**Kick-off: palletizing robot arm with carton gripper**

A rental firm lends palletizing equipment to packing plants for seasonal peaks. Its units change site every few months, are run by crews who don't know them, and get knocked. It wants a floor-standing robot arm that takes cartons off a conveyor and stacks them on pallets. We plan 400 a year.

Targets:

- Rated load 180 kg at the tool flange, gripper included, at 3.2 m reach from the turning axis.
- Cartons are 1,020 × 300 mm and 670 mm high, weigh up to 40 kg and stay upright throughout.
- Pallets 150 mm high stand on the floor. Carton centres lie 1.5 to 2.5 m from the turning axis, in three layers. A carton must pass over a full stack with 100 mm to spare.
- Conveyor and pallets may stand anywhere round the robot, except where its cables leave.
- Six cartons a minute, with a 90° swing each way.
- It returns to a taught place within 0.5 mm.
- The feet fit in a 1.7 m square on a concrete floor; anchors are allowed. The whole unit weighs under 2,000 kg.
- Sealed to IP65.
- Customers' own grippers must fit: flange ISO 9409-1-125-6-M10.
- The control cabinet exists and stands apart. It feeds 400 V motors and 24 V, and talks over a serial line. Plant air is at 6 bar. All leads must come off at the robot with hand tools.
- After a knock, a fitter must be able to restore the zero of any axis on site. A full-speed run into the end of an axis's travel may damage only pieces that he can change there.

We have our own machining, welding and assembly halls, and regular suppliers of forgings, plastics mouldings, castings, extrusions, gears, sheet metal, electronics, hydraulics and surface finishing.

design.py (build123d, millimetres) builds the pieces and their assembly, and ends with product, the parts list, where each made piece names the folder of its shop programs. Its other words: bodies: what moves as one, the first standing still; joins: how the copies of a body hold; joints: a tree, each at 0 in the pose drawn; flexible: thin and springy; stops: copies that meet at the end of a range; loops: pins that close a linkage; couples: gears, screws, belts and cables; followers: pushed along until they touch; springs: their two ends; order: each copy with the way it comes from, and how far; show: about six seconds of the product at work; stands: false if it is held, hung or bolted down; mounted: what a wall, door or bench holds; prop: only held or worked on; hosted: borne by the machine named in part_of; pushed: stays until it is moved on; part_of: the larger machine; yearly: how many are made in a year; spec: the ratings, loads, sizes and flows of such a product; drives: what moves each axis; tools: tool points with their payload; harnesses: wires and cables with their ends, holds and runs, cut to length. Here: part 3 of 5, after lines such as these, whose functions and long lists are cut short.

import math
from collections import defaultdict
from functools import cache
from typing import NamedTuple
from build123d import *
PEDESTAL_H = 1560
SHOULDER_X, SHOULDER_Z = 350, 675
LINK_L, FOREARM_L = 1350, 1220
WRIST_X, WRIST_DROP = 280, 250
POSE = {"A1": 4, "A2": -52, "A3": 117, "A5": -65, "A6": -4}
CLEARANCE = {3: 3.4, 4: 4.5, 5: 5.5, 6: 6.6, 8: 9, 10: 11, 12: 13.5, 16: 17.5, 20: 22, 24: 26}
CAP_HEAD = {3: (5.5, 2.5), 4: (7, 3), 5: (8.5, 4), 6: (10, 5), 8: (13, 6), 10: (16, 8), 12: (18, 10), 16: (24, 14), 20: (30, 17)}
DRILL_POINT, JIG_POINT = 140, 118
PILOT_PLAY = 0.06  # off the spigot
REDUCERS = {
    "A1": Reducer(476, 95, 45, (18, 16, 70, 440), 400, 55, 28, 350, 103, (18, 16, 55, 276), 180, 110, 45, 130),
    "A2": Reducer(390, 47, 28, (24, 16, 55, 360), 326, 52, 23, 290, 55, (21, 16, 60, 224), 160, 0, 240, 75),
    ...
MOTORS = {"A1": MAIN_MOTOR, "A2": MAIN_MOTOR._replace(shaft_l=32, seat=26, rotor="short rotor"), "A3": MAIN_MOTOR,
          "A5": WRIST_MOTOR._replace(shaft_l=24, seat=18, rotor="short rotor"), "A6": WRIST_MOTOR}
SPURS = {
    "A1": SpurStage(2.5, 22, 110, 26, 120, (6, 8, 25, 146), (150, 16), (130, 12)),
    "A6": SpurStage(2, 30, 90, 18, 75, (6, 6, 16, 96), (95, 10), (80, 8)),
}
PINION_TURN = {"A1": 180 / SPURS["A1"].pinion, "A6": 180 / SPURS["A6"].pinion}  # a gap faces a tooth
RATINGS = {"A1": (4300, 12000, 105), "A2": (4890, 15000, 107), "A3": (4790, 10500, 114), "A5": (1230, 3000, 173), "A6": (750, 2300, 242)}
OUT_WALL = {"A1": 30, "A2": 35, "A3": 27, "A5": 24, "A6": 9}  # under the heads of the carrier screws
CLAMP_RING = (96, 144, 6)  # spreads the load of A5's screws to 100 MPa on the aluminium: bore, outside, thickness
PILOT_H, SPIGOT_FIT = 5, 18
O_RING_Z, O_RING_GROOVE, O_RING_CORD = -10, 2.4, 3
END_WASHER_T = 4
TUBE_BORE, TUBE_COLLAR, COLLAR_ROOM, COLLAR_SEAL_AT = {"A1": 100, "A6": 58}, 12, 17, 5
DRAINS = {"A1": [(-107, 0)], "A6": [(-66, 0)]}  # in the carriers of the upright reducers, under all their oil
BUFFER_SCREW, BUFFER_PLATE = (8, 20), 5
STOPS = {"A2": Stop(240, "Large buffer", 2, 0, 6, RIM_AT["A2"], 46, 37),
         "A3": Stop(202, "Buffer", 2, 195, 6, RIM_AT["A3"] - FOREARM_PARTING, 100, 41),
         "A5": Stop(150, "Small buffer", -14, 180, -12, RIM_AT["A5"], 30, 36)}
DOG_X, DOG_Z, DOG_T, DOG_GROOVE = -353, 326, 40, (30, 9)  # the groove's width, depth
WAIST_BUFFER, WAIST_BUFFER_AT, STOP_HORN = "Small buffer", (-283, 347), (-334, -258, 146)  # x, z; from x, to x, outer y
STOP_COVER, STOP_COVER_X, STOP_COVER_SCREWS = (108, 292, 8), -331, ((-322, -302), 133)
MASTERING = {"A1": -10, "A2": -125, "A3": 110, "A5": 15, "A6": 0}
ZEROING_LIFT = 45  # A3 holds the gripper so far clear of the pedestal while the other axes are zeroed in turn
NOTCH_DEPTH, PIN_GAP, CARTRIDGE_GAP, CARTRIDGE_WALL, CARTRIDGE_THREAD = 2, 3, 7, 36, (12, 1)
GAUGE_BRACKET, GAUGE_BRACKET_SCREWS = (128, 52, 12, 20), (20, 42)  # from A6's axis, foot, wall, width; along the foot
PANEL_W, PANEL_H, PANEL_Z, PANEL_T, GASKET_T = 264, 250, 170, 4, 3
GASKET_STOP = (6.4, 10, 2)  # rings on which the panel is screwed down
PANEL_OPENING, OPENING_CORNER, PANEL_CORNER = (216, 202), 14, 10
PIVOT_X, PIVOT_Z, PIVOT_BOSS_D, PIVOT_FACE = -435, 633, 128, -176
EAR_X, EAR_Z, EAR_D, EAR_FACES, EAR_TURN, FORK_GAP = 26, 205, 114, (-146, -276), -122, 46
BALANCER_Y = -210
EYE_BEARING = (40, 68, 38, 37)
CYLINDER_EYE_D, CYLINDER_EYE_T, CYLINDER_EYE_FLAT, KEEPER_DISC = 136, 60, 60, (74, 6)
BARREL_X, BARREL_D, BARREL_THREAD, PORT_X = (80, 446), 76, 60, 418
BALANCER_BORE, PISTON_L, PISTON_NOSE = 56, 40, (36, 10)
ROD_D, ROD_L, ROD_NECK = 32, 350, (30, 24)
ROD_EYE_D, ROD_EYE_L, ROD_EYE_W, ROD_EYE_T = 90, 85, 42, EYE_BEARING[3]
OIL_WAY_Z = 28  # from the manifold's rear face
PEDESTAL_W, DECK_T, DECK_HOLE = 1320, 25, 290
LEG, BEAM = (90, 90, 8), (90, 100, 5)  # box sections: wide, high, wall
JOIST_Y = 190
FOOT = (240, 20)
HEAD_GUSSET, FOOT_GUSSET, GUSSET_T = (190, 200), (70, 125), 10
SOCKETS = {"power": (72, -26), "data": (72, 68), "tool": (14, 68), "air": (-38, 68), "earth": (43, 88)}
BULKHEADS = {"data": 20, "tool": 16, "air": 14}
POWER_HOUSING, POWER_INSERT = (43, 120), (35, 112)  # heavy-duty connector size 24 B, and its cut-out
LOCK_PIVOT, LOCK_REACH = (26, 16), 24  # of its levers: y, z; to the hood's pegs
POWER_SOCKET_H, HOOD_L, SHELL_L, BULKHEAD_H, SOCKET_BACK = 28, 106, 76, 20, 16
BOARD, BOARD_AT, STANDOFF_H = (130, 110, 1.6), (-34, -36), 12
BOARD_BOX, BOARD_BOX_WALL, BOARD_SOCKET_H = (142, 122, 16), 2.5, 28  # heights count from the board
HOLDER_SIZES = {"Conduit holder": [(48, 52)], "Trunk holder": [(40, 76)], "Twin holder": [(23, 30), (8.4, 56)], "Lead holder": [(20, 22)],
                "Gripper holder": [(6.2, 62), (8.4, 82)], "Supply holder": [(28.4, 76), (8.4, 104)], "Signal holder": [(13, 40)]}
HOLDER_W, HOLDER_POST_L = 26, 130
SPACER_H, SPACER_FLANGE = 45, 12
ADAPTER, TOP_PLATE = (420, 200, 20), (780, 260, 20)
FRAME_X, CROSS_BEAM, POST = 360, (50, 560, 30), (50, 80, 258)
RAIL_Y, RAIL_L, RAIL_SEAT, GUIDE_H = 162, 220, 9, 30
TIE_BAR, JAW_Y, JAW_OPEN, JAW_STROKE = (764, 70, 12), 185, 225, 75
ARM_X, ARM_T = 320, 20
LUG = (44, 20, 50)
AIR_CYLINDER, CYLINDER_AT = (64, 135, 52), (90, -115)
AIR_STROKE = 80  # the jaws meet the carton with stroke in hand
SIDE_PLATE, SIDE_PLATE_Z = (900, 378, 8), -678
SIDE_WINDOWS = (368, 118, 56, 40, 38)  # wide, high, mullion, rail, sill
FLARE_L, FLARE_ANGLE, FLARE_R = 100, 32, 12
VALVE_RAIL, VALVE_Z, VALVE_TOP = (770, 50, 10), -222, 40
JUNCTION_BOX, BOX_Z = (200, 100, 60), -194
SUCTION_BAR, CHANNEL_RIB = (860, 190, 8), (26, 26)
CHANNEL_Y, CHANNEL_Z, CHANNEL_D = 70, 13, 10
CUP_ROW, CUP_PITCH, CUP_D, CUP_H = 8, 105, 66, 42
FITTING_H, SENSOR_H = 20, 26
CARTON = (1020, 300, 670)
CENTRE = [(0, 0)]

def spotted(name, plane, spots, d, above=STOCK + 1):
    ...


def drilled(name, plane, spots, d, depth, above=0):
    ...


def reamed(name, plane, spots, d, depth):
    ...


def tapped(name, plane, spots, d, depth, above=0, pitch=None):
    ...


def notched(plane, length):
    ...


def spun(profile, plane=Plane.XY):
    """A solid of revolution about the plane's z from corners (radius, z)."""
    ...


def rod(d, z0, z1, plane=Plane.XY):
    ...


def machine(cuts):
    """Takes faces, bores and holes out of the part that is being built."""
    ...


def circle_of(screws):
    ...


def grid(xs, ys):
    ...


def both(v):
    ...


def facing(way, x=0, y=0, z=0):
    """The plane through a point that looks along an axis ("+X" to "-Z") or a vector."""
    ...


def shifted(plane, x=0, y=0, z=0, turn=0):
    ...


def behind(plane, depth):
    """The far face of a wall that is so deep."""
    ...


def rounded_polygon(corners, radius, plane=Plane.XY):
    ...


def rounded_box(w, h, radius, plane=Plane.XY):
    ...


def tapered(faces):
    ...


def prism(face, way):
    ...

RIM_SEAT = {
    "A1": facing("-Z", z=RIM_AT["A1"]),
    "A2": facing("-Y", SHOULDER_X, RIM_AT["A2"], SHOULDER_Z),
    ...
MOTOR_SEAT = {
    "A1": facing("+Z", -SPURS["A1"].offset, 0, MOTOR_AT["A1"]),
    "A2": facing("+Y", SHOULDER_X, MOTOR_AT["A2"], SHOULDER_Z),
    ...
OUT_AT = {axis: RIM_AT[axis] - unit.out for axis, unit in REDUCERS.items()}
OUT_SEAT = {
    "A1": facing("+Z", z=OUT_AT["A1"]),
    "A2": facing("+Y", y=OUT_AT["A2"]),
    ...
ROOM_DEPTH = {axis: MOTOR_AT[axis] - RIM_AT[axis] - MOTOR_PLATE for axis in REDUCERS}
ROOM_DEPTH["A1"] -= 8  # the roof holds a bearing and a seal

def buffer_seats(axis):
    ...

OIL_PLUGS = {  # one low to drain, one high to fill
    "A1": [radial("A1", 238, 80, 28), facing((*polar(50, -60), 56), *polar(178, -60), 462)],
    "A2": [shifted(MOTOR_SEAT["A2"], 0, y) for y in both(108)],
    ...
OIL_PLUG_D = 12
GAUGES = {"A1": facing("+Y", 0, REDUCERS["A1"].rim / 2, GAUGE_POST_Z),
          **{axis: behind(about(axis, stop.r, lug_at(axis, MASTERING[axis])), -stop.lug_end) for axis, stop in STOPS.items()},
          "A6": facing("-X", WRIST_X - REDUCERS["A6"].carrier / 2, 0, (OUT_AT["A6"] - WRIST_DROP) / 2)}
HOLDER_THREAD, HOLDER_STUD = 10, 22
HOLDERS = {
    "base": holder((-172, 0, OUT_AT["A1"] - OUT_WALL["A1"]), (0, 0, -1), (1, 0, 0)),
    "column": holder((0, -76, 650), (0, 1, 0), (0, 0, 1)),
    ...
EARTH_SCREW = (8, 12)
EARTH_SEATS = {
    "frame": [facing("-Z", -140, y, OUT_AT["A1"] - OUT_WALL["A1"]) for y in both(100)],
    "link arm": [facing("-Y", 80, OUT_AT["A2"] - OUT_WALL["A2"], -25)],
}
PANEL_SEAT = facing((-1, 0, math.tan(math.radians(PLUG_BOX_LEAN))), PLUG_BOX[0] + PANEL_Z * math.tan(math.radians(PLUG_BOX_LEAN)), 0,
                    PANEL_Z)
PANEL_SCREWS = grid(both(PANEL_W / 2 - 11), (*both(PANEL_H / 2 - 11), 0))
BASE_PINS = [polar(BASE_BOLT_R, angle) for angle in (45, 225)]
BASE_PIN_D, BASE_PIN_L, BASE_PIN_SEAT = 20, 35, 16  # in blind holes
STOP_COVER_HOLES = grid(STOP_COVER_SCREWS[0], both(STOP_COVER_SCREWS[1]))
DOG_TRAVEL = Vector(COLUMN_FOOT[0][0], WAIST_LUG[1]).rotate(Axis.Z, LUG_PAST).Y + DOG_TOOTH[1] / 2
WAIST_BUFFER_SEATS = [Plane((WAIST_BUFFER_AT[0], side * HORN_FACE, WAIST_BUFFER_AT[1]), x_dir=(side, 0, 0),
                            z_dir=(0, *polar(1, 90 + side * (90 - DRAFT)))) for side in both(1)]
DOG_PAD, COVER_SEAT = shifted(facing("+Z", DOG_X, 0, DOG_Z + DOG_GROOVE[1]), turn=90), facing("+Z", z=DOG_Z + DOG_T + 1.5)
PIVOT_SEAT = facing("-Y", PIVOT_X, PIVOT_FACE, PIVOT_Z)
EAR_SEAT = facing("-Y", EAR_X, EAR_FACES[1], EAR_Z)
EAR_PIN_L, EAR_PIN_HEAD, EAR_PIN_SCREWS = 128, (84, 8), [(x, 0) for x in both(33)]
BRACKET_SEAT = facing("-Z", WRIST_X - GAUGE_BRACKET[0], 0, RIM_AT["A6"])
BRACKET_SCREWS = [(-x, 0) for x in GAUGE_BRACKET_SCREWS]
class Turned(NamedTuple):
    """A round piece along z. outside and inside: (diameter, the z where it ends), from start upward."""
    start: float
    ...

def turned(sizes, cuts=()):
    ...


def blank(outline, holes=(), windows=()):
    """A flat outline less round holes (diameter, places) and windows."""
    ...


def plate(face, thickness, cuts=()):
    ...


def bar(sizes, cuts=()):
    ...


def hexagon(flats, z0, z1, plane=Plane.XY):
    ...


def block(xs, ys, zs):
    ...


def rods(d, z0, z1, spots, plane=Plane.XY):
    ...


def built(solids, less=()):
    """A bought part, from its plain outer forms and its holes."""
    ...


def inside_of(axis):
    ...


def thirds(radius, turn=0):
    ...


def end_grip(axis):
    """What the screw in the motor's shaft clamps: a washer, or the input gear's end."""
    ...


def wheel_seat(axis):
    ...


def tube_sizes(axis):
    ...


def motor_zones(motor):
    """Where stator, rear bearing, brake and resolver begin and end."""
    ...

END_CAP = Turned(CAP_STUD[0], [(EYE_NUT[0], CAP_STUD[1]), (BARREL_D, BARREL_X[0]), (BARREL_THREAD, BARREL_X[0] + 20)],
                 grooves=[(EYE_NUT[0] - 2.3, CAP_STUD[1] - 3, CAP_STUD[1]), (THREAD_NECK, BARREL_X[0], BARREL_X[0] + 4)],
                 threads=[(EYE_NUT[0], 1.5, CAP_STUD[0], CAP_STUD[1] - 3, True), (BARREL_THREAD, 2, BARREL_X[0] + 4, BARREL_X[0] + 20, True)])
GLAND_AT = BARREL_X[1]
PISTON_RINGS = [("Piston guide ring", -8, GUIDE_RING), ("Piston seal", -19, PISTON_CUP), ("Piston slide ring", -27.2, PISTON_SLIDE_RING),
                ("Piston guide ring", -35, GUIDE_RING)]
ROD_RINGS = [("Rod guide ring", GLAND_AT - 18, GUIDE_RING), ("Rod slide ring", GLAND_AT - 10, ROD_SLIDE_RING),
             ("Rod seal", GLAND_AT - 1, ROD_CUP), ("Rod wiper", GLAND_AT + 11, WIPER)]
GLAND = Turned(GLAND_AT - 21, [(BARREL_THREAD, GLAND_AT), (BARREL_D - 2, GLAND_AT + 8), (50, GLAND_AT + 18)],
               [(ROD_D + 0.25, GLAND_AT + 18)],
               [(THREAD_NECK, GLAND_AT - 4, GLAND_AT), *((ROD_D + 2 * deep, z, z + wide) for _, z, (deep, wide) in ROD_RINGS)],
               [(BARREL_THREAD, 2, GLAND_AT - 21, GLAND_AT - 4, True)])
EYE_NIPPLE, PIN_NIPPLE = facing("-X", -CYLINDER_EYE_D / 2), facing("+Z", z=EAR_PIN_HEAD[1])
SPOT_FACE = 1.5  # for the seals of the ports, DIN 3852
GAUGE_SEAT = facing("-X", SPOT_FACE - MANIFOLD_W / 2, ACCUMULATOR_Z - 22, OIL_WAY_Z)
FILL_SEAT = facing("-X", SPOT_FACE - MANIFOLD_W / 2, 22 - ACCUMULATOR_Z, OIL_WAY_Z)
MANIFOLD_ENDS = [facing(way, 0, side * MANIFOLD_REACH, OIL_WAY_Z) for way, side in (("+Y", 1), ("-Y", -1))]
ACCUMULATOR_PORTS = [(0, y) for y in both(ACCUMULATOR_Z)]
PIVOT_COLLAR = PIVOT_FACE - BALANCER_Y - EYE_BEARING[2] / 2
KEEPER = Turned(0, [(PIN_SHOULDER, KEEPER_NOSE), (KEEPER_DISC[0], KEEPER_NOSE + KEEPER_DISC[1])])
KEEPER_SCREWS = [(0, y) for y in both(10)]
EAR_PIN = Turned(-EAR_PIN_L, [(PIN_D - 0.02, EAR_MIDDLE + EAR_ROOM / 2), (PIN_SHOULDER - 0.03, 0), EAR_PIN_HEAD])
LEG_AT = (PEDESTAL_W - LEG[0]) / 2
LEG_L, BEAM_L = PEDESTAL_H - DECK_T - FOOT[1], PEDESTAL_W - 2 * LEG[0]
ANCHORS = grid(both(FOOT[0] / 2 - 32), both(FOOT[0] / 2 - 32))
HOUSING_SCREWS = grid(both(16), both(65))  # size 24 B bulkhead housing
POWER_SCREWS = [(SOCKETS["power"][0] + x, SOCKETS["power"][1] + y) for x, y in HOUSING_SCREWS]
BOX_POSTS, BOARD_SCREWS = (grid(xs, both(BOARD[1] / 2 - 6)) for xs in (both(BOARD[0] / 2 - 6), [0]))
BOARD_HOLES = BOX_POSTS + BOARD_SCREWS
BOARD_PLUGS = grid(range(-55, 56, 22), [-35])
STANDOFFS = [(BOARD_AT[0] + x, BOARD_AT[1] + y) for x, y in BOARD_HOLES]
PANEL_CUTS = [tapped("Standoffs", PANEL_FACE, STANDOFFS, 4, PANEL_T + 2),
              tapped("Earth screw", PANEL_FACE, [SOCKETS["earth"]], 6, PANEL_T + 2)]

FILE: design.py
def resolver_pins(axis):
    return [*(f"{winding}_{pole}_{axis}" for winding in ("EXC", "SIN", "COS") for pole in "PN"), f"TEMP_{axis}", "GND"]


def panel_blank():
    return blank(rounded_box(PANEL_W, PANEL_H, PANEL_CORNER),
                 [(7, PANEL_SCREWS), (CLEARANCE[4], POWER_SCREWS), *((d + 0.4, [SOCKETS[name]]) for name, d in BULKHEADS.items())],
                 [rounded_box(*POWER_INSERT, 2, shifted(Plane.XY, *SOCKETS["power"]))])


def gasket_blank():
    return blank(rounded_box(PANEL_W, PANEL_H, PANEL_CORNER), [(GASKET_STOP[1], PANEL_SCREWS)],
                 [rounded_box(*PANEL_OPENING, OPENING_CORNER)])


def make_connector_panel():
    return plate(panel_blank(), PANEL_T, PANEL_CUTS)


def make_panel_gasket():
    return plate(gasket_blank(), GASKET_T)


def make_resolver_board():
    return plate(blank(Face.make_rect(*BOARD[:2]), [(4.3, BOARD_HOLES)]), BOARD[2])


def make_board_box():
    """Its posts stand on the board's face, z = 0, and its rim seals on the panel."""
    (w, h, top), rim = BOARD_BOX, -STANDOFF_H - BOARD[2]
    outer, inner = (prism(rounded_box(w - 2 * wall, h - 2 * wall, 6 - wall, Plane.XY.offset(rim)), (0, 0, top - rim - wall))
                    for wall in (0, BOARD_BOX_WALL))
    return built([outer - inner, *rods(8, 0, top, BOX_POSTS)], [*rods(CLEARANCE[4], 0, top, BOX_POSTS), *rods(12.3, 0, top, BOARD_PLUGS)])


def make_board_socket():
    """Its shoulder seals on the inside of the box, and takes the cable's screen to it."""
    return built([rod(16, 0, BOARD_BOX[2] - BOARD_BOX_WALL), rod(12, 0, BOARD_SOCKET_H)], rod(9, BOARD_SOCKET_H - 9, BOARD_SOCKET_H))


def make_board_socket_nut():
    return built(hexagon(15, 0, 3), rod(12, 0, 3))


def make_standoff():
    return built([rod(4, -PANEL_T, 0), hexagon(7, 0, STANDOFF_H)], rod(4, STANDOFF_H - 8, STANDOFF_H))


def power_flange(thickness):
    return prism(rounded_box(POWER_HOUSING[0] + 1, POWER_HOUSING[1] + 20, 4), (0, 0, thickness))


def lock_pegs(z):
    return [rod(6, *both(POWER_HOUSING[0] / 2 + 4), facing("+X", 0, y, z)) for y in both(LOCK_PIVOT[0])]


def make_power_socket():
    return built([power_flange(4), prism(rounded_box(*POWER_HOUSING, 5), (0, 0, POWER_SOCKET_H)), *lock_pegs(LOCK_PIVOT[1]),
                  prism(rounded_box(POWER_INSERT[0] - 1, POWER_INSERT[1] - 2, 2), (0, 0, -SOCKET_BACK))], rods(4.5, 0, 4, HOUSING_SCREWS))


def make_locking_lever():
    """It clips onto the socket's pegs and turns about x. Its hooks ride over the hood's pegs and draw the hood onto the socket's gasket."""
    side, across = POWER_HOUSING[0] / 2 + 0.5, facing("+X")
    cheek = rounded_polygon([(-6, -6), (8, -6), (46, 14), (46, 32), (-6, 32)], 4, across.offset(-side - 2.5))
    hooks = [rod(6.05, -30, 30, facing("+X", z=z)) + block(both(30), (-10, 0), (z - 2.7, z + 2.7)) for z in (0, LOCK_REACH)]
    return built(prism(cheek, (2 * side + 5, 0, 0)), [block(both(side), (-10, 39), both(40)), *hooks])


def make_power_hood():
    """Its M40 gland grips the cable and its screen all round."""
    hood = tapered([*(rounded_box(*POWER_HOUSING, 5, Plane.XY.offset(z)) for z in (0, 48)), rounded_box(48, 72, 5, Plane.XY.offset(76))])
    return built([hood, hexagon(45, 76, 84), rod(40, 84, 90), hexagon(45, 90, HOOD_L), *lock_pegs(LOCK_PIVOT[1] + LOCK_REACH - POWER_SOCKET_H)])


def make_socket_shell():
    """It shuts in the socket's back and the stripped cores. Its M50 gland seals the five motor cables and clamps their screens."""
    (w, h), top = POWER_HOUSING, SHELL_L - 18
    shell = tapered([rounded_box(w, h, 5), rounded_box(w, h, 5, Plane.XY.offset(34)), rounded_box(56, 84, 5, Plane.XY.offset(top))])
    room = prism(rounded_box(w - 6, h - 6, 3), (0, 0, 33)) + rod(34, 0, SHELL_L - 4)
    earth_bar = block((w / 2 - 9, w / 2), both(36), (22, 30))
    return built([power_flange(12), shell, hexagon(54, top, SHELL_L, shifted(Plane.XY, turn=30))], [room - earth_bar, *rods(4, 0, 10, HOUSING_SCREWS)])


def make_bulkhead(d):
    """A round panel socket or air coupling."""
    return built([rod(d, -SOCKET_BACK, BULKHEAD_H), hexagon(d + 6, 0, 5)], rod(6, -SOCKET_BACK, BULKHEAD_H))


def make_earth_nut():
    return built(hexagon(10, 0, 5.2), rod(6, 0, 5.2))


def make_lock_nut(d):
    return built(hexagon(d + 6, 0, 4), rod(d, 0, 4))


# ================================================================ tool flange: ISO 9409-1-125-6-M10
FLANGE_T = OUT_AT["A6"] + WRIST_DROP
TOOL_SCREWS, TOOL_DOWEL = circle_of((6, 10, 30, 125)), [(125 / 2, 0)]
TOOL_PILOT, CABLE_BORE, DOWEL, DOWEL_SEAT = 80, 60, (10, 16), 10
TOOL_RIM = (160, 6)  # across, deep; it ends 2 mm short of the zeroing pin
TOOL_FLANGE = Turned(0, [TOOL_RIM, (REDUCERS["A6"].carrier, FLANGE_T)],
                     [(TOOL_PILOT, PILOT_H + 1), (CABLE_BORE, FLANGE_T - PILOT_H - 1), (REDUCERS["A6"].pilot, FLANGE_T)], edge=0.5)
TOOL_FLANGE_CUTS = [drilled("Carrier screws", facing("-Z"), circle_of(REDUCERS["A6"].out_screws), CLEARANCE[10], FLANGE_T + 0.5),
                    spotted("Counterbores", behind(OUT_SEAT["A6"], OUT_WALL["A6"]), circle_of(REDUCERS["A6"].out_screws), 17,
                            above=FLANGE_T - OUT_WALL["A6"]),
                    drilled("Way to the drain plug", facing("-Z"), DRAINS["A6"], 14, FLANGE_T + 0.5),
                    tapped("Tool screws", facing("-Z"), TOOL_SCREWS, 10, FLANGE_T + 3),
                    reamed("Dowel", facing("-Z"), TOOL_DOWEL, DOWEL[0], DOWEL_SEAT),
                    notched(shifted(facing("-X", -REDUCERS["A6"].carrier / 2, 0, FLANGE_T / 2), turn=90), FLANGE_T + 4)]


def make_tool_flange():
    return turned(TOOL_FLANGE, TOOL_FLANGE_CUTS)


# ================================================================ gripper, below the flange's face
# The spacer's spigot stands in the adapter plate and is welded all round on both sides: 45 MPa at A6's peak torque
SPACER_SPIGOT = 76
SPACER = Turned(4 - SPACER_H - ADAPTER[2], [(SPACER_SPIGOT, -SPACER_H), (96, -SPACER_FLANGE), (150, 0), (TOOL_PILOT - PILOT_PLAY, PILOT_H)],
                [(CABLE_BORE, PILOT_H)])
SPACER_CUTS = [drilled("Tool screws", facing("-Z", z=-SPACER_FLANGE), TOOL_SCREWS, CLEARANCE[10], SPACER_FLANGE + 0.5),
               reamed("Dowel", facing("+Z"), TOOL_DOWEL, DOWEL[0], DOWEL[1] - DOWEL_SEAT + 0.5)._replace(point=JIG_POINT)]
ADAPTER_Z = -SPACER_H - ADAPTER[2]
TOP_PLATE_Z = ADAPTER_Z - TOP_PLATE[2]
CROSS_BEAM_Z = TOP_PLATE_Z - CROSS_BEAM[2]
TIE_BAR_Z = CROSS_BEAM_Z - GUIDE_H - TIE_BAR[2]
SUCTION_Z = CROSS_BEAM_Z - POST[2] - SUCTION_BAR[2]
ADAPTER_SCREWS, ADAPTER_DOWELS = grid(both(180), both(75)), grid(both(180), [0])
BEAM_SCREWS, POST_SCREWS = grid([0], both(100)), grid([0], both(22))
RAIL_SCREWS = [(0, y) for y in range(-90, 91, 60)]  # size 20 profile rail
CARRIAGE_SCREWS = grid(both(16), both(18))
CYLINDER_SCREWS = grid(both(26), (14, 120))
ARM_TOP_SCREWS, LUG_SCREWS = grid([0], both(16)), grid(both(12), [0])
VALVE_SCREWS, VALVE_RAIL_SCREWS = grid(both(180), [0]), grid([0], both(13))
CUPS = grid([CUP_PITCH * (k - (CUP_ROW - 1) / 2) for k in range(CUP_ROW)], both(CHANNEL_Y))


def moved(spots, xs, ys=(0,)):
    return [(x + u, y + v) for u in xs for v in ys for x, y in spots]


def halves(spots):
    """The places, and the same turned half round."""
    return [(side * x, side * y) for side in (1, -1) for x, y in spots]


ADAPTER_CUTS = [drilled("Frame screws", facing("+Z", z=ADAPTER[2]), ADAPTER_SCREWS, CLEARANCE[10], ADAPTER[2] + 0.5),
                drilled("Ways to the tool screws", facing("-Z"), TOOL_SCREWS, CAP_HEAD[10][0] + 2, ADAPTER[2] + 0.5),
                reamed("Dowels", facing("+Z", z=ADAPTER[2]), ADAPTER_DOWELS, DOWEL[0], ADAPTER[2] + 2)._replace(point=JIG_POINT)]
HOSE_HOLE = (250, -35)
TOP_PLATE_CUTS = [drilled("Hose holes", facing("+Z", z=TOP_PLATE[2]), grid(both(HOSE_HOLE[0]), HOSE_HOLE[1:]), 16, TOP_PLATE[2] + 0.5),
                  tapped("Adapter screws", facing("+Z", z=TOP_PLATE[2]), ADAPTER_SCREWS, 10, TOP_PLATE[2] + 3),
                  reamed("Dowels", facing("+Z", z=TOP_PLATE[2]), ADAPTER_DOWELS, DOWEL[0], DOWEL_SEAT)._replace(point=JIG_POINT),
                  drilled("Beam screws", facing("+Z", z=TOP_PLATE[2]), moved(BEAM_SCREWS + POST_SCREWS, both(FRAME_X)), CLEARANCE[8],
                          TOP_PLATE[2] + 0.5),
                  tapped("Cylinder screws", facing("+Z", z=TOP_PLATE[2]),
                         halves(moved(CYLINDER_SCREWS, [CYLINDER_AT[0]], [CYLINDER_AT[1]])), 6, TOP_PLATE[2] + 2)]
CROSS_BEAM_CUTS = [tapped("Plate screws", facing("+Z", z=CROSS_BEAM[2]), BEAM_SCREWS, 8, 18),
                   drilled("Post screws", facing("+Z", z=CROSS_BEAM[2]), POST_SCREWS, CLEARANCE[8], CROSS_BEAM[2] + 0.5),
                   tapped("Rail screws", facing("-Z"), moved(RAIL_SCREWS, [0], both(RAIL_Y)), 5, 13)]
BOX_SCREWS = grid([0], both(32))
POST_CUTS = [tapped("Top screws", facing("+Z", z=POST[2]), POST_SCREWS, 8, 23), tapped("Bottom screws", facing("-Z"), POST_SCREWS, 8, 20),
             tapped("Valve rail screws", facing("-Y", 0, -POST[1] / 2, VALVE_Z - CROSS_BEAM_Z + POST[2]), VALVE_RAIL_SCREWS, 6, 15),
             tapped("Box screws", facing("+X", POST[0] / 2, 0, BOX_Z - CROSS_BEAM_Z + POST[2]), BOX_SCREWS, 6, 15)]
LUG_Y = (LUG[1] - TIE_BAR[1]) / 2
TIE_BAR_CUTS = [drilled("Carriage screws", facing("+Z", z=TIE_BAR[2]), moved(CARRIAGE_SCREWS, both(FRAME_X)), CLEARANCE[5],
                        TIE_BAR[2] + 0.5),
                drilled("Arm and lug screws", facing("+Z", z=TIE_BAR[2]),
                        moved(ARM_TOP_SCREWS, both(ARM_X)) + moved(LUG_SCREWS, [CYLINDER_AT[0]], [LUG_Y]), CLEARANCE[8], TIE_BAR[2] + 0.5)]
AIR_ROD_Z = TOP_PLATE_Z - AIR_CYLINDER[2] / 2

LUG_CUTS = [tapped("Foot screws", facing("-Z"), LUG_SCREWS, 8, 16),
            drilled("Rod screw", facing("-Y", 0, -LUG[1] / 2, AIR_ROD_Z - TIE_BAR_Z - TIE_BAR[2]), CENTRE, CLEARANCE[8], LUG[1] + 0.5)]
VALVE_RAIL_CUTS = [drilled("Post screws", facing("+Z", z=VALVE_RAIL[2]), moved(VALVE_RAIL_SCREWS, both(FRAME_X)), CLEARANCE[6],
                           VALVE_RAIL[2] + 0.5),
                   tapped("Valve screws", facing("+Z", z=VALVE_RAIL[2]), VALVE_SCREWS, 6, VALVE_RAIL[2] + 2),
                   tapped("Holder stud", facing("+Z", z=VALVE_RAIL[2]), [(0, HOLDERS["gripper"].origin.Z - VALVE_Z)], HOLDER_THREAD,
                          VALVE_RAIL[2] + 3)]
CHANNEL_ENDS = [facing(way, side * SUCTION_BAR[0] / 2, y, CHANNEL_Z) for way, side in (("+X", 1), ("-X", -1)) for y in both(CHANNEL_Y)]
VACUUM_PORTS = halves([(SUCTION_BAR[0] / 2 - 34, -CHANNEL_Y)])
SUCTION_CUTS = [tapped("Cups", facing("-Z"), CUPS, 10, 15, pitch=1),
                tapped("Vacuum ports", facing("+Z", z=CHANNEL_RIB[1]), VACUUM_PORTS, 10, 15, pitch=1),
                *(tapped("End plug", end, CENTRE, OIL_PLUG_D, 13, pitch=1.5) for end in CHANNEL_ENDS),
                tapped("Sensor", facing("+Z", z=SUCTION_BAR[2]), CENTRE, 12, SUCTION_BAR[2] + 2, pitch=1),
                drilled("Post screws", facing("-Z"), moved(POST_SCREWS, both(FRAME_X)), CLEARANCE[8], SUCTION_BAR[2] + 0.5)]
# the flared edge's inner face
FLARE = Plane(Pos(0, SIDE_PLATE[1], FLARE_R + SIDE_PLATE[2]) * Rot(FLARE_ANGLE, 0, 0) * Pos(0, 0, -FLARE_R - SIDE_PLATE[2]))
FLARE_SCREWS = grid(both(ARM_X), (30, 80))
SIDE_PLATE_AT = Pos(0, -JAW_OPEN, SIDE_PLATE_Z) * Rot(90, 0, 0)
ARM_AT = Plane.YZ.offset(-ARM_T / 2).location
ARM_FLARE = Plane(ARM_AT.inverse() * SIDE_PLATE_AT * FLARE.location)
ARM_CUTS = [tapped("Tie bar screws", facing("+Y", -JAW_Y, TIE_BAR_Z, ARM_T / 2), [(y, 0) for _, y in ARM_TOP_SCREWS], 8, 16),
            tapped("Side plate screws", ARM_FLARE, [(0, y) for _, y in FLARE_SCREWS[:2]], 8, 18)]


def adapter_blank():
    return blank(rounded_box(*ADAPTER[:2], 15), [(SPACER_SPIGOT + 0.2, CENTRE)])


def top_plate_blank():
    return blank(rounded_box(*TOP_PLATE[:2], 4), [(100, CENTRE)])


def arm_blank():
    low, high = (tuple(ARM_FLARE.from_local_coords((0, y, 0)))[:2] for y in (4, FLARE_L - 4))
    return Face(Wire.make_polygon([(30 - JAW_Y, TIE_BAR_Z), (-34 - JAW_Y, TIE_BAR_Z), high, low, (low[0] + 28, low[1])]))


def side_windows():
    wide, high, mullion, rail, sill = SIDE_WINDOWS
    return [rounded_box(wide, high, 5, shifted(Plane.XY, x, sill + high / 2 + k * (high + rail))) for x in both((wide + mullion) / 2)
            for k in range(2)]


def suction_outline():
    w, web, (rib_w, rib_h) = SUCTION_BAR[1] / 2, SUCTION_BAR[2], CHANNEL_RIB
    side = [(w, 0), (w, web), (CHANNEL_Y + rib_w / 2, web), (CHANNEL_Y + rib_w / 2, rib_h), (CHANNEL_Y - rib_w / 2, rib_h),
            (CHANNEL_Y - rib_w / 2, web)]
    return side + [(-y, z) for y, z in side[::-1]]


def make_spacer():
    return turned(SPACER, SPACER_CUTS)


def make_adapter_plate():
    return plate(adapter_blank(), ADAPTER[2], ADAPTER_CUTS)


def make_top_plate():
    return plate(top_plate_blank(), TOP_PLATE[2], TOP_PLATE_CUTS)


def make_cross_beam():
    return bar(CROSS_BEAM, CROSS_BEAM_CUTS)


def make_post():
    return bar(POST, POST_CUTS)


def make_tie_bar():
    return bar(TIE_BAR, TIE_BAR_CUTS)


def make_rod_lug():
    return bar(LUG, LUG_CUTS)


def make_valve_rail():
    return bar(VALVE_RAIL, VALVE_RAIL_CUTS)


def make_jaw_arm():
    return plate(arm_blank(), ARM_T, ARM_CUTS)


def make_suction_bar():
    with BuildPart() as part:
        with BuildSketch(Plane.YZ):
            Polygon(*suction_outline(), align=None)
            with Locations(*grid(both(CHANNEL_Y), [CHANNEL_Z])):
                RegularPolygon(CHANNEL_D / 2, 8, mode=Mode.SUBTRACT)
        extrude(amount=SUCTION_BAR[0] / 2, both=True)
        machine(SUCTION_CUTS)
    return part.part


def make_side_plate():
    length, height, t = SIDE_PLATE
    with BuildPart() as part:
        extrude(blank(Face.make_rect(length, height, shifted(Plane.XY, y=height / 2)), windows=side_windows()), t)
        revolve(part.faces().sort_by(Axis.Y)[-1], Axis((0, height, FLARE_R + t), (1, 0, 0)), FLARE_ANGLE)
        add(FLARE.location * block(both(length / 2), (0, FLARE_L), (0, t)))
        add(rods(CLEARANCE[8], 0, t, FLARE_SCREWS, FLARE), mode=Mode.SUBTRACT)
    return part.part


def make_guide_rail():
    return built(block(both(10), both(RAIL_L / 2), (-17.5, 0)),
                 [*rods(6, -18, 0, RAIL_SCREWS), *rods(9.5, -18, -RAIL_SEAT, RAIL_SCREWS),
                  *(block((x - 2, x + 2), both(RAIL_L), (-12, -7)) for x in both(10))])


def make_guide_carriage():
    return built(block(both(22), both(38), (-GUIDE_H, -7.1)),
                 [block(both(10.1), both(40), (-17.6, -11.9)), block(both(8.1), both(40), (-12, 0)),
                  *rods(5, -GUIDE_H, 10 - GUIDE_H, CARRIAGE_SCREWS)])


def make_air_cylinder():
    w, length, h = AIR_CYLINDER
    axis = facing("+Y", z=-h / 2)
    return built(prism(rounded_box(w, h, 3, axis), (0, length, 0)),
                 [rod(40, 20, 40 + AIR_STROKE, axis), rod(16.1, 0, 20, axis), *rods(CLEARANCE[6], -h, 0, CYLINDER_SCREWS)])


AIR_ROD_END = -JAW_Y + LUG_Y + LUG[1] / 2 - CYLINDER_AT[1]


def make_air_piston():
    return built([rod(39.9, 20, 40), rod(16, AIR_ROD_END, 20)], rod(8, AIR_ROD_END, AIR_ROD_END + 18))


def make_suction_cup():
    folds = [(12, -10), (26, -16), (17, -22), (29, -28), (19, -34), (CUP_D / 2, -CUP_H)]
    return built([spun([(2.5, 7), (5, 7), (5, 0), (8, 0), (8, -10), *folds, *((r - 4, z) for r, z in folds[:0:-1]), (2.5, -13)]),
                  hexagon(19, -8, 0) - rod(5, -9, 1)])


def make_push_fitting():
    return built([rod(10, -7, 0), hexagon(14, 0, 8), rod(13, 8, FITTING_H)], rod(6, -7, FITTING_H))


def make_carton_sensor():
    return built([rod(12, -28, SENSOR_H), hexagon(17, 0, 4)])


def make_valve_bank():
    """Lies on the valve rail's face: x along it, y up, z outward."""
    slices = [block((x - 10, x + 10), (-25, 34), (20, 52)) for x in range(-156, 157, 26)]
    return built([block(both(190), both(25), (0, 20)), *slices, block(both(150), (26, VALVE_TOP), (-62, 20)),
                  block(both(150), (20, 27), (0, 20))], rods(CLEARANCE[6], 0, 20, VALVE_SCREWS))


def make_junction_box():
    w, h, deep = JUNCTION_BOX
    middle = shifted(Plane.XY, w / 2 - 42)
    return built([prism(rounded_box(w - 2, h - 2, 7, middle), (0, 0, deep - 12)),
                  prism(rounded_box(w, h, 8, middle.offset(deep - 12)), (0, 0, 12))],
                 [*rods(CLEARANCE[6], 0, 8, BOX_SCREWS), *rods(12, 8, deep, BOX_SCREWS)])


def make_carton():
    return built(block(both(CARTON[0] / 2), both(CARTON[1] / 2), (-CARTON[2], 0)))


BASE = Pos(0, 0, PEDESTAL_H)
COLUMN = BASE * Rot(0, 0, POSE["A1"])
LINK = COLUMN * Pos(SHOULDER_X, 0, SHOULDER_Z) * Rot(0, POSE["A2"], 0)
FOREARM = LINK * Pos(LINK_L, 0, 0) * Rot(0, POSE["A3"], 0)
WRIST = FOREARM * Pos(FOREARM_L, 0, 0) * Rot(0, POSE["A5"], 0)
FLANGE = WRIST * Pos(WRIST_X, 0, -WRIST_DROP) * Rot(0, 0, POSE["A6"])


def balancer_span(a2):
    """From the counterbalance's pivot to the link arm's ear, in the column's frame."""
    return (Pos(SHOULDER_X - PIVOT_X, 0, SHOULDER_Z - PIVOT_Z) * Rot(0, a2, 0) * Pos(EAR_X, 0, EAR_Z)).position


BALANCER_L = balancer_span(POSE["A2"]).length
BALANCER = COLUMN * Plane((PIVOT_X, BALANCER_Y, PIVOT_Z), x_dir=(0, 1, 0), z_dir=balancer_span(POSE["A2"])).location
PISTON_AT = BALANCER_L - ROD_EYE_L - ROD_L
FRAMES = {"frame": BASE, "column": COLUMN, "link arm": LINK, "forearm": FOREARM, "wrist": WRIST, "flange": FLANGE, "balancer": BALANCER,
          "balancer rod": BALANCER * Pos(0, 0, PISTON_AT), "right jaw": FLANGE, "left jaw": FLANGE * Rot(0, 0, 180)}
CHAIN = {"A1": ("frame", "column"), "A2": ("column", "link arm"), "A3": ("link arm", "forearm"), "A5": ("forearm", "wrist"),
         "A6": ("wrist", "flange")}
HOUSED_IN = {"A1": "column", "A2": "column", "A3": "forearm", "A5": "wrist", "A6": "wrist"}
RIM = {axis: FRAMES[body] * RIM_SEAT[axis].location for axis, body in HOUSED_IN.items()}
CARRIED = {axis: next(body for body in CHAIN[axis] if body != housing) for axis, housing in HOUSED_IN.items()}
CARRIER = {axis: FRAMES[body] * behind(OUT_SEAT[axis], -REDUCERS[axis].out).location for axis, body in CARRIED.items()}
SOCKET_TURN = {"A1": 90, "A2": 270, "A3": 0, "A5": 90, "A6": 0}
MOTOR = {axis: FRAMES[body] * MOTOR_SEAT[axis].location * Rot(0, 0, SOCKET_TURN[axis]) for axis, body in HOUSED_IN.items()}
PANEL = BASE * PANEL_SEAT.offset(GASKET_STOP[2]).location
OVER = Rot(180, 0, 0)


def point(frame, x=0, y=0, z=0):
    return (frame * Pos(x, y, z)).position


def way(frame, x=0, y=0, z=0):
    return (point(frame, x, y, z) - frame.position).normalized()


# ================================================================ copies and the order of assembly
PLACES, BODIES, JOINS, JOINTS, COUPLES, DRIVES, CAP_SCREWS = defaultdict(list), defaultdict(list), [], [], [], [], {}
HOLDS, MOTOR_CASES = {}, {}


def fit(piece, body, *places):
    """Gives copies of a piece their places and their body."""
    names = [f"{piece}-{len(PLACES[piece]) + k + 1}" for k in range(len(places))]
    PLACES[piece] += places
    BODIES[body] += names
    return names


def step(names, source, travel):
    return {"put": names, "from": source, "travel": travel}


def put(piece, body, *places, travel=80, source=(0, 0, 1)):
    """A step in which copies come in side by side; source is in the piece's own frame."""
    return step(fit(piece, body, *places), way(places[0], *source), travel)


def first(piece, body, *places):
    return {"put": fit(piece, body, *places)}


def led_in(piece, places, lift, aside):
    """A step on the frame where there is no room from above."""
    return {**first(piece, "frame", *places), "path": [(0, 0, lift), aside]}


def group(name, steps, source, travel):
    return [{"group": name, "steps": steps}, step([f"@{name}"], source, travel)]


def at_spots(frame, spots, z=0):
    return [frame * Pos(x, y, z) for x, y in spots]


def screws(body, d, length, frame, spots=CENTRE, z=0, travel=0):
    CAP_SCREWS[f"Cap screw M{d}x{length}"] = {"bought": f"ISO4762 M{d}x{length}", "finish": "blackened steel"}
    return put(f"Cap screw M{d}x{length}", body, *at_spots(frame, spots, z), travel=travel or length + 4)


def joined(done, other, how):
    JOINS.extend([name, other, how] for name in done["put"])
    return done


def hinge(name, on, moves, at, axis, **words):
    JOINTS.append({"name": name, "type": "hinge", "on": on, "moves": moves, "at": at, "axis": axis, **words})


def reducer_steps(axis):
    """The reducer goes into its housing as one unit, a hollow one with its centre gear on it."""
    unit, inner, rim, housing = REDUCERS[axis], inside_of(axis), RIM[axis], HOUSED_IN[axis]
    carried, carrier = CARRIED[axis], CARRIER[axis]
    parts = [*fit(f"{axis} ring housing", housing, rim), *fit(f"{axis} carrier", carried, carrier),
             *fit(f"{axis} cycloid disc", carried, carrier * Pos(0, 0, inner.low), carrier * Pos(0, 0, inner.high) * OVER),
             *fit(f"{axis} crankshaft", carried, *at_spots(carrier, thirds(inner.crank_r))),
             *fit(f"{axis} main bearing", housing, rim * Pos(0, 0, -unit.depth), rim * Pos(0, 0, inner.high + 3)),
             *fit(f"{axis} lip seal", housing, rim * Pos(0, 0, unit.rim_h - 8)),
             *fit(f"{axis} pilot seal", housing, rim * Pos(0, 0, O_RING_Z))]
    out, (_, d, length, _) = way(rim, z=1), unit.rim_screws
    if not unit.tube:
        return [step(parts, out, 220), screws(housing, d, length, rim, circle_of(unit.rim_screws), unit.seat)]
    spur, wheel, geared = SPURS[axis], rim * Pos(0, 0, wheel_seat(axis)) * OVER, f"{axis} centre gear"
    parts += fit(f"{axis} input gear", geared, rim)
    floor = -ROOM_DEPTH[axis] - spur.bearing[1]
    casting, groove = BODIES[housing][0], rim * Pos(0, 0, tube_sizes(axis).outside[0][1] + COLLAR_SEAL_AT)
    tube = [first(f"{axis} cable tube", carried, rim), {**first(f"{axis} collar seal", carried, groove), "in_place": "opened"}]
    return [joined(put(f"{axis} tube seal", housing, rim * Pos(0, 0, floor - 1) * OVER, travel=200, source=(0, 0, -1)), casting, "press"),
            joined(put(f"{axis} gear bearing", housing, rim * Pos(0, 0, floor), travel=200), casting, "press"),
            *group(f"{axis} gear unit", [{"put": parts}, put(f"{axis} centre gear", geared, wheel),
                                         screws(geared, *spur.screws[1:3], wheel, circle_of(spur.screws), spur.width - spur.screws[1] - 2)],
                   out, 220),
            screws(housing, d, length, rim, circle_of(unit.rim_screws), unit.seat), *group(f"{axis} tube", tube, out, 320),
            put("Screw plug", carried, *at_spots(carrier, DRAINS[axis], unit.out), travel=30)]


def carrier_screws(axis, on_ring=False):
    unit, body = REDUCERS[axis], CARRIED[axis]
    spots, seat = circle_of(unit.out_screws), CARRIER[axis] * Pos(0, 0, unit.out + OUT_WALL[axis])
    steps = [put("Clamp ring", body, seat)] if on_ring else []
    return [*steps, screws(body, *unit.out_screws[1:3], seat, spots, CLAMP_RING[2] * on_ring)]


def motor_steps(axis):
    """The motor with its keyed gear, and the small parts round the joint."""
    motor, seat, housing, rotor = MOTORS[axis], MOTOR[axis], HOUSED_IN[axis], f"{axis} rotor"
    kind, out = motor.kind, way(seat, z=1)
    shaft = FRAMES[housing] * MOTOR_SEAT[axis].location * Rot(0, 0, PINION_TURN.get(axis, 0))
    parts = [*fit(f"{kind} stator", housing, seat), *fit(f"{kind} {motor.rotor}", rotor, shaft),
             *(name for part in ("housing", "brake", "resolver") for name in fit(f"{kind} {part}", housing, seat)),
             *fit(f"{kind} bearing", housing, seat * Pos(0, 0, 6), seat * Pos(0, 0, motor_zones(motor)["shield"][0])),
             *fit(f"{kind} shaft seal", housing, seat * Pos(0, 0, -4))]
    tip, (d, length) = shaft * Pos(0, 0, -motor.shaft_l) * OVER, motor.end_screw
    MOTOR_CASES[axis], (rated, peak, speed) = parts[2], RATINGS[axis]
    DRIVES.append({"joint": axis, "by": parts[:2], "rated": rated, "peak": peak, "speed": speed, "brake": True})
    hinge(rotor, housing, rotor, seat.position, out)
    reduced = {"drive": axis, "ratio": REDUCERS[axis].ratio, "between": [f"{axis} input gear-1", f"{axis} crankshaft-1"], "unit": True}
    if axis in SPURS:
        spur, wheel = SPURS[axis], f"{axis} centre gear"
        gear = [put(f"{axis} pinion", rotor, shaft * Pos(0, 0, -motor.shaft_l), source=(0, 0, -1)), put(f"{kind} end washer", rotor, tip)]
        hinge(wheel, housing, wheel, RIM[axis].position, out)
        COUPLES.extend([{"follows": wheel, **reduced},
                        {"follows": rotor, "drive": wheel, "ratio": -spur.wheel / spur.pinion,
                         "between": [f"{axis} pinion-1", f"{wheel}-1"]}])
    else:
        gear = [put(f"{axis} input gear", rotor, RIM[axis])]
        COUPLES.append({"follows": rotor, **reduced})
    gear.append(screws(rotor, d, length + end_grip(axis) - END_WASHER_T, tip, z=end_grip(axis)))
    steps = group(f"{axis} motor", [{"put": parts}, *gear], out, 420 if axis in SPURS else 320)
    return [*(put("Screw plug", housing, FRAMES[housing] * plug.location, travel=30) for plug in OIL_PLUGS[axis]),
            put(f"{kind} flange seal", housing, seat * Pos(0, 0, -PILOT_H), travel=20),
            *steps, screws(housing, *motor.screws[1:3], seat, circle_of(motor.screws), motor.flange)]


def buffer_steps(piece, body, seats):
    return [done for seat in seats for done in (put(piece, body, FRAMES[body] * seat.location, source=(0, 1, 0)),
                                                screws(body, *BUFFER_SCREW, FRAMES[body] * seat.location, z=BUFFER_PLATE, travel=60))]


def gauge_step(axis, body):
    seat, pin = FRAMES[body] * GAUGES[axis].location, f"{axis} gauge pin"
    unit = fit("Gauge cartridge", body, seat) + fit("Gauge pin", pin, seat)
    JOINTS.append({"name": pin, "type": "slide", "on": body, "moves": pin, "at": point(seat, z=30), "axis": way(seat, z=-1),
                   "range": [0, PIN_GAP + NOTCH_DEPTH], "after": {"A3": -ZEROING_LIFT, axis: MASTERING[axis] - POSE[axis]}})
    return step(unit, way(seat, z=1), 60)


def stop_steps(axis):
    return [*buffer_steps(STOPS[axis].buffer, HOUSED_IN[axis], buffer_seats(axis)), gauge_step(axis, HOUSED_IN[axis])]


def waist_stop_steps():
    dog, cover = BASE * Pos(DOG_X, 0, DOG_Z), BASE * COVER_SEAT.location
    JOINTS.append({"name": "stop dog", "type": "slide", "on": "frame", "moves": "stop dog", "at": dog.position, "axis": (0, 1, 0),
                   "range": both(DOG_TRAVEL)})
    return [*buffer_steps(WAIST_BUFFER, "frame", WAIST_BUFFER_SEATS), put("Stop dog", "stop dog", dog), put("Stop cover", "frame", cover),
            screws("frame", 8, 25, cover, STOP_COVER_HOLES, STOP_COVER[2]), gauge_step("A1", "frame")]


def flange_gauge_steps():
    seat = WRIST * BRACKET_SEAT.location
    return [put("Gauge bracket", "wrist", WRIST * Pos(BRACKET_SEAT.origin) * Rot(90, 0, 0) * Pos(0, 0, -GAUGE_BRACKET[3] / 2), source=(0, -1, 0)),
            screws("wrist", 8, 25, seat, BRACKET_SCREWS, GAUGE_BRACKET[2]), gauge_step("A6", "wrist")]


def holder_steps(name, body, piece, post=False):
    seat = FRAMES[body] * HOLDERS[name].location
    steps = [put("Holder post", body, seat, travel=30)] if post else []
    seat = seat * Pos(0, 0, HOLDER_POST_L * post)
    steps.append(put(piece, body, seat, travel=HOLDER_STUD + 4))
    for eye, (_, height) in zip((name, f"{name} hose"), HOLDER_SIZES[piece]):
        HOLDS[eye] = {"by": steps[-1]["put"][0], "at": point(seat, z=height), "along": way(seat, x=1)}
    return steps


def earth_steps(body):
    return [screws(body, *EARTH_SCREW, FRAMES[body] * seat.location) for seat in EARTH_SEATS[body]]


def pedestal_steps():
    """MAG-welded, then anchored to the floor."""
    corners = [Rot(0, 0, 90 * k) * Pos(LEG_AT, LEG_AT) for k in range(4)]
    under = PEDESTAL_H - DECK_T - BEAM[1]
    steps = [first("Foot", "frame", *corners)]
    for k, corner in enumerate(corners, 1):
        steps.append(joined(put("Leg", "frame", corner * Pos(0, 0, FOOT[1])), f"Foot-{k}", "weld"))
        steps += [joined(put("Foot gusset", "frame", corner * Rot(0, 0, 90 * n) * Pos(LEG[0] / 2, GUSSET_T / 2, FOOT[1]) * Rot(90, 0, 0),
                             source=(1, 1, 0)), f"Leg-{k}", "weld") for n in range(4)]
    lying = lambda y: Pos(-BEAM_L / 2, y, under + BEAM[1] / 2) * Plane.YZ.location
    for k in range(4):
        steps.append(joined(joined(put("Beam", "frame", Rot(0, 0, 90 * k) * lying(LEG_AT), source=(0, 1, 0), travel=150), f"Leg-{k + 1}",
                                   "weld"), f"Leg-{(k + 1) % 4 + 1}", "weld"))
    steps.append(joined(joined(put("Beam", "frame", *map(lying, both(JOIST_Y)), source=(0, 1, 0), travel=150), "Beam-2", "weld"), "Beam-4",
                        "weld"))
    for k, corner in enumerate(corners, 1):
        steps += [joined(put("Head gusset", "frame", corner * Rot(0, 0, turn) * Pos(LEG[0] / 2, -GUSSET_T / 2, under) * Rot(-90, 0, 0),
                             source=(1, 1, 0)), f"Leg-{k}", "weld") for turn in (180, 270)]
    JOINS.extend([f"Foot gusset-{n + 1}", f"Foot-{n // 4 + 1}", "weld"] for n in range(16))
    JOINS.extend([f"Head gusset-{n + 1}", f"Beam-{(n // 2 - n % 2) % 4 + 1}", "weld"] for n in range(8))
    steps.append(put("Deck", "frame", BASE * Pos(0, 0, -DECK_T)))
    JOINS.extend(["Deck-1", name, "weld"] for name in BODIES["frame"] if name.startswith(("Leg", "Beam")))
    return [*steps, led_in("Anchor bolt", [at for corner in corners for at in at_spots(corner, ANCHORS, FOOT[1])], 240,
                           (PEDESTAL_W + FOOT[0], 0, 0)),
            *(joined(put(pin, "frame", at * Rot(0, 0, 45)), "Deck-1", "press")
              for pin, at in zip(("Locating pin", "Flat-sided pin"), at_spots(BASE, BASE_PINS, -BASE_PIN_SEAT)))]


def panel_steps():
    face, board = PANEL * Pos(0, 0, PANEL_T), PANEL * Pos(*BOARD_AT, -STANDOFF_H) * OVER
    box, power = board * Pos(0, 0, BOARD[2]), face * Pos(*SOCKETS["power"])
    soldered = [first("Resolver board", "frame", board),
                *(joined(put(piece, "frame", *at_spots(box, spots)), "Resolver board-1", "solder")
                  for piece, spots in (("Resolver socket", BOARD_PLUGS[:-1]), ("Board supply socket", BOARD_PLUGS[-1:])))]
    steps = [first("Connector panel", "frame", PANEL), put("Motor socket", "frame", power),
             put("Socket shell", "frame", PANEL * Pos(*SOCKETS["power"]) * OVER), screws("frame", 4, 16, face, POWER_SCREWS, 4)]
    for name, piece in (("data", "Data socket"), ("tool", "Tool socket"), ("air", "Air coupling")):
        steps += [put(piece, "frame", face * Pos(*SOCKETS[name])), put(f"{piece} nut", "frame", PANEL * Pos(*SOCKETS[name]) * OVER)]
    steps += [screws("frame", 6, 10, PANEL * Pos(*SOCKETS["earth"]) * OVER), put("Earth nut", "frame", face * Pos(*SOCKETS["earth"])),
              put("Standoff", "frame", *(at * OVER for at in at_spots(PANEL, STANDOFFS))),
              *group("board", soldered, way(board, z=1), 80), screws("frame", 4, 8, box, BOARD_SCREWS),
              put("Board box", "frame", box), screws("frame", 4, 25, box, BOX_POSTS, BOARD_BOX[2]),
              put("Board socket nut", "frame", *at_spots(box, BOARD_PLUGS, BOARD_BOX[2]), travel=20)]
    levers = [power * Rot(0, 0, turn) * Pos(0, *LOCK_PIVOT) for turn in (0, 180)]
    seat = BASE * PANEL_SEAT.location
    return [put("Panel gasket", "frame", seat), put("Gasket stop", "frame", *at_spots(seat, PANEL_SCREWS)),
            *group("panel", steps, way(PANEL, z=1), 110),
            screws("frame", 6, 16, face, PANEL_SCREWS), put("Motor plug", "frame", power * Pos(0, 0, POWER_SOCKET_H)),
            *(joined(joined(put("Locking lever", "frame", at, source=(0, 1, 0), travel=60), "Motor socket-1", "snap"), "Motor plug-1", "snap")
              for at in levers)]


def sprung_in(piece, body, *heights):
    """Seals and split rings of the counterbalance, which are sprung into their grooves."""
    return {**first(piece, body, *(FRAMES[body] * Pos(0, 0, z) for z in heights)), "in_place": "opened"}


def balancer_steps():
    """The cylinder is built on the bench with thread locker, slid onto its pivot, swung into the link arm's fork, and only then filled."""
    cylinder, piston, across = BALANCER, FRAMES["balancer rod"], Plane(origin=(0, 0, 0), x_dir=(0, 0, 1), z_dir=(-1, 0, 0)).location
    manifold, eye = cylinder * Pos(0, 0, PORT_X - OIL_WAY_Z), cylinder * Pos(0, 0, BALANCER_L) * across
    pivot, ear = COLUMN * PIVOT_SEAT.location, LINK * EAR_SEAT.location
    plunger = [first("Piston", "balancer rod", piston), *(sprung_in(name, "balancer rod", z) for name, z, _ in PISTON_RINGS),
               put("Piston rod", "balancer rod", piston)]
    gland = [first("Gland", "balancer", cylinder), *(sprung_in(name, "balancer", z) for name, z, _ in ROD_RINGS),
             sprung_in("Gland seal", "balancer", GLAND_AT - 2.5)]
    rod_eye = [first("Rod eye", "balancer rod", eye * Pos(0, 0, -ROD_EYE_T / 2)),
               joined(put("Eye bearing", "balancer rod", eye), "Rod eye-1", "press")]
    rear_eye = [first("Cylinder eye", "balancer", cylinder * across),
                joined(put("Eye bearing", "balancer", cylinder * across), "Cylinder eye-1", "press")]
    keeper = pivot * Pos(0, 0, PIVOT_COLLAR + EYE_BEARING[2])
    steps = [first("Barrel", "balancer", cylinder), joined(put("Manifold", "balancer", manifold), "Barrel-1", "weld"),
             *group("plunger", plunger, way(cylinder, z=-1), 560), *group("gland", gland, way(cylinder, z=1), 250),
             put("End cap", "balancer", cylinder, source=(0, 0, -1)),
             put("Eye nut", "balancer", cylinder * Pos(0, 0, CYLINDER_EYE_FLAT), source=(0, 0, -1)),
             joined(put("Bellows", "balancer", cylinder * Pos(0, 0, GLAND_AT + 8), travel=200), "Gland-1", "press"),
             *group("rod eye", rod_eye, way(cylinder, z=1), 60), *group("rear eye", rear_eye, way(cylinder, z=-1), 60),
             put("Accumulator", "balancer", *at_spots(manifold * OVER, ACCUMULATOR_PORTS, -SPOT_FACE), travel=20),
             *(put("Screw plug", "balancer", manifold * end.location) for end in MANIFOLD_ENDS),
             put("Pressure gauge", "balancer", manifold * GAUGE_SEAT.location),
             put("Fill valve", "balancer", manifold * FILL_SEAT.location)]
    built_aside, mounted = group("counterbalance", steps, way(COLUMN, y=-1), 300)
    lateral, (shortest, longest) = way(COLUMN, y=1), (END_CAP.end + PISTON_L - PISTON_AT, GLAND.start - PISTON_AT)
    hinge("balancer swing", "column", "balancer", cylinder.position, lateral)
    JOINTS.append({"name": "balancer stroke", "type": "slide", "on": "balancer", "moves": "balancer rod", "at": piston.position,
                   "axis": way(cylinder, z=1), "range": [shortest, longest]})
    return [joined(put("Pivot pin", "column", pivot), "Column-1", "press"), built_aside,
            {**mounted, "turn": {"at": cylinder.position, "axis": lateral, "angle": -20}},
            put("Keeper", "column", keeper), screws("column", 8, 30, keeper, KEEPER_SCREWS, KEEPER.end),
            put("Ear pin", "link arm", ear, travel=160), screws("link arm", 6, 20, ear, EAR_PIN_SCREWS, EAR_PIN.end),
            put("Grease nipple", "link arm", ear * PIN_NIPPLE.location, travel=20),
            put("Grease nipple", "balancer", cylinder * across * EYE_NIPPLE.location, travel=20)]


VALVES = FLANGE * Pos(0, -POST[1] / 2 - VALVE_RAIL[2], VALVE_Z) * Rot(90, 0, 0)
BOX = FLANGE * facing("+X", FRAME_X + POST[0] / 2, 0, BOX_Z).location

SUCTION = FLANGE * Pos(0, 0, SUCTION_Z)


def jaw_steps(jaw):
    frame = FRAMES[jaw]
    tie, cylinder, outward = frame * Pos(0, -JAW_Y, TIE_BAR_Z), frame * Pos(*CYLINDER_AT, TOP_PLATE_Z), way(frame, y=-1)
    mirrored = lambda spots: [(x, -y) for x, y in spots]
    steps = []
    for x in both(FRAME_X):
        rail = frame * Pos(x, -RAIL_Y, CROSS_BEAM_Z)
        steps += [put("Guide rail", "flange", rail, source=(0, 0, -1)), screws("flange", 5, 20, rail * OVER, RAIL_SCREWS, RAIL_SEAT),
                  put("Guide carriage", jaw, frame * Pos(x, -JAW_Y, CROSS_BEAM_Z), source=(0, -1, 0), travel=140)]
    unit = fit("Air cylinder", "flange", cylinder) + fit("Air piston", jaw, cylinder * facing("+Y", z=-AIR_CYLINDER[2] / 2).location)
    lug, side = tie * Pos(CYLINDER_AT[0], LUG_Y, TIE_BAR[2]), frame * SIDE_PLATE_AT
    carrier = [first("Tie bar", jaw, tie), put("Jaw arm", jaw, *(frame * Pos(x) * ARM_AT for x in both(ARM_X)), source=(0, -1, 0)),
               screws(jaw, 8, 25, tie, moved(ARM_TOP_SCREWS, both(ARM_X)), TIE_BAR[2]),
               put("Rod lug", jaw, lug), screws(jaw, 8, 25, lug * OVER, LUG_SCREWS, TIE_BAR[2])]
    JOINTS.append({"name": jaw, "type": "slide", "on": "flange", "moves": jaw, "at": point(cylinder, z=-AIR_CYLINDER[2] / 2),
                   "axis": -outward, "range": [0, JAW_STROKE]})
    DRIVES.append({"joint": jaw, "by": unit, "rated": 630, "peak": 750, "speed": 200})  # closing and opening at 6 bar
    return [*steps, step(unit, (0, 0, -1), 80), screws("flange", 6, 65, cylinder * OVER, mirrored(CYLINDER_SCREWS), AIR_CYLINDER[2]),
            *group(jaw, carrier, (0, 0, -1), 100), screws(jaw, 5, 20, tie * OVER, moved(CARRIAGE_SCREWS, both(FRAME_X))),
            screws(jaw, 8, 35, lug * LUG_CUTS[1].plane.location),
            put("Side plate", jaw, side), screws(jaw, 8, 20, side * FLARE.location, FLARE_SCREWS, SIDE_PLATE[2])]


def gripper_steps():
    below, down = FLANGE * OVER, (0, 0, -1)
    top, beams = FLANGE * Pos(0, 0, TOP_PLATE_Z), [FLANGE * Pos(x, 0, CROSS_BEAM_Z) for x in both(FRAME_X)]
    suction = [first("Suction bar", "flange", SUCTION), *(put("Screw plug", "flange", SUCTION * end.location) for end in CHANNEL_ENDS),
               put("Suction cup", "flange", *at_spots(SUCTION, CUPS), source=down),
               put("Push fitting", "flange", *at_spots(SUCTION, VACUUM_PORTS, CHANNEL_RIB[1])),
               put("Carton sensor", "flange", SUCTION * Pos(0, 0, SUCTION_BAR[2]))]
    adapter = [first("Spacer", "flange", FLANGE),
               joined(put("Adapter plate", "flange", FLANGE * Pos(0, 0, ADAPTER_Z), source=down), "Spacer-1", "weld")]
    frame = [first("Top plate", "flange", top),
             joined(put("Dowel", "flange", *at_spots(top, ADAPTER_DOWELS, TOP_PLATE[2] - DOWEL_SEAT)), "Top plate-1", "press"),
             put("Cross beam", "flange", *beams, source=down),
             screws("flange", 8, 35, top, moved(BEAM_SCREWS, both(FRAME_X)), TOP_PLATE[2]),
             *jaw_steps("right jaw"), *jaw_steps("left jaw"),
             put("Post", "flange", *(at * Pos(0, 0, -POST[2]) for at in beams), source=down),
             screws("flange", 8, 70, top, moved(POST_SCREWS, both(FRAME_X)), TOP_PLATE[2]),
             *group("valves",
                    [first("Valve rail", "flange", VALVES * Pos(0, 0, -VALVE_RAIL[2])), put("Valve bank", "flange", VALVES),
                     screws("flange", 6, 30, VALVES, VALVE_SCREWS, 20), *holder_steps("gripper", "flange", "Gripper holder")], down, 520),
             screws("flange", 6, 20, VALVES, moved(VALVE_RAIL_SCREWS, both(FRAME_X))), put("Junction box", "flange", BOX),
             screws("flange", 6, 20, BOX, BOX_SCREWS, 8),
             *group("suction bar", suction, down, 400), screws("flange", 8, 25, SUCTION * OVER, moved(POST_SCREWS, both(FRAME_X)))]
    return [joined(put("Dowel", "flange", *at_spots(below, TOOL_DOWEL, -DOWEL_SEAT)), "Tool flange-1", "press"),
            *group("adapter", adapter, down, 80), screws("flange", 10, 30, below, TOOL_SCREWS, SPACER_FLANGE, travel=90),
            *group("gripper", frame, down, 60), screws("flange", 10, 40, FLANGE, ADAPTER_SCREWS, -SPACER_H)]
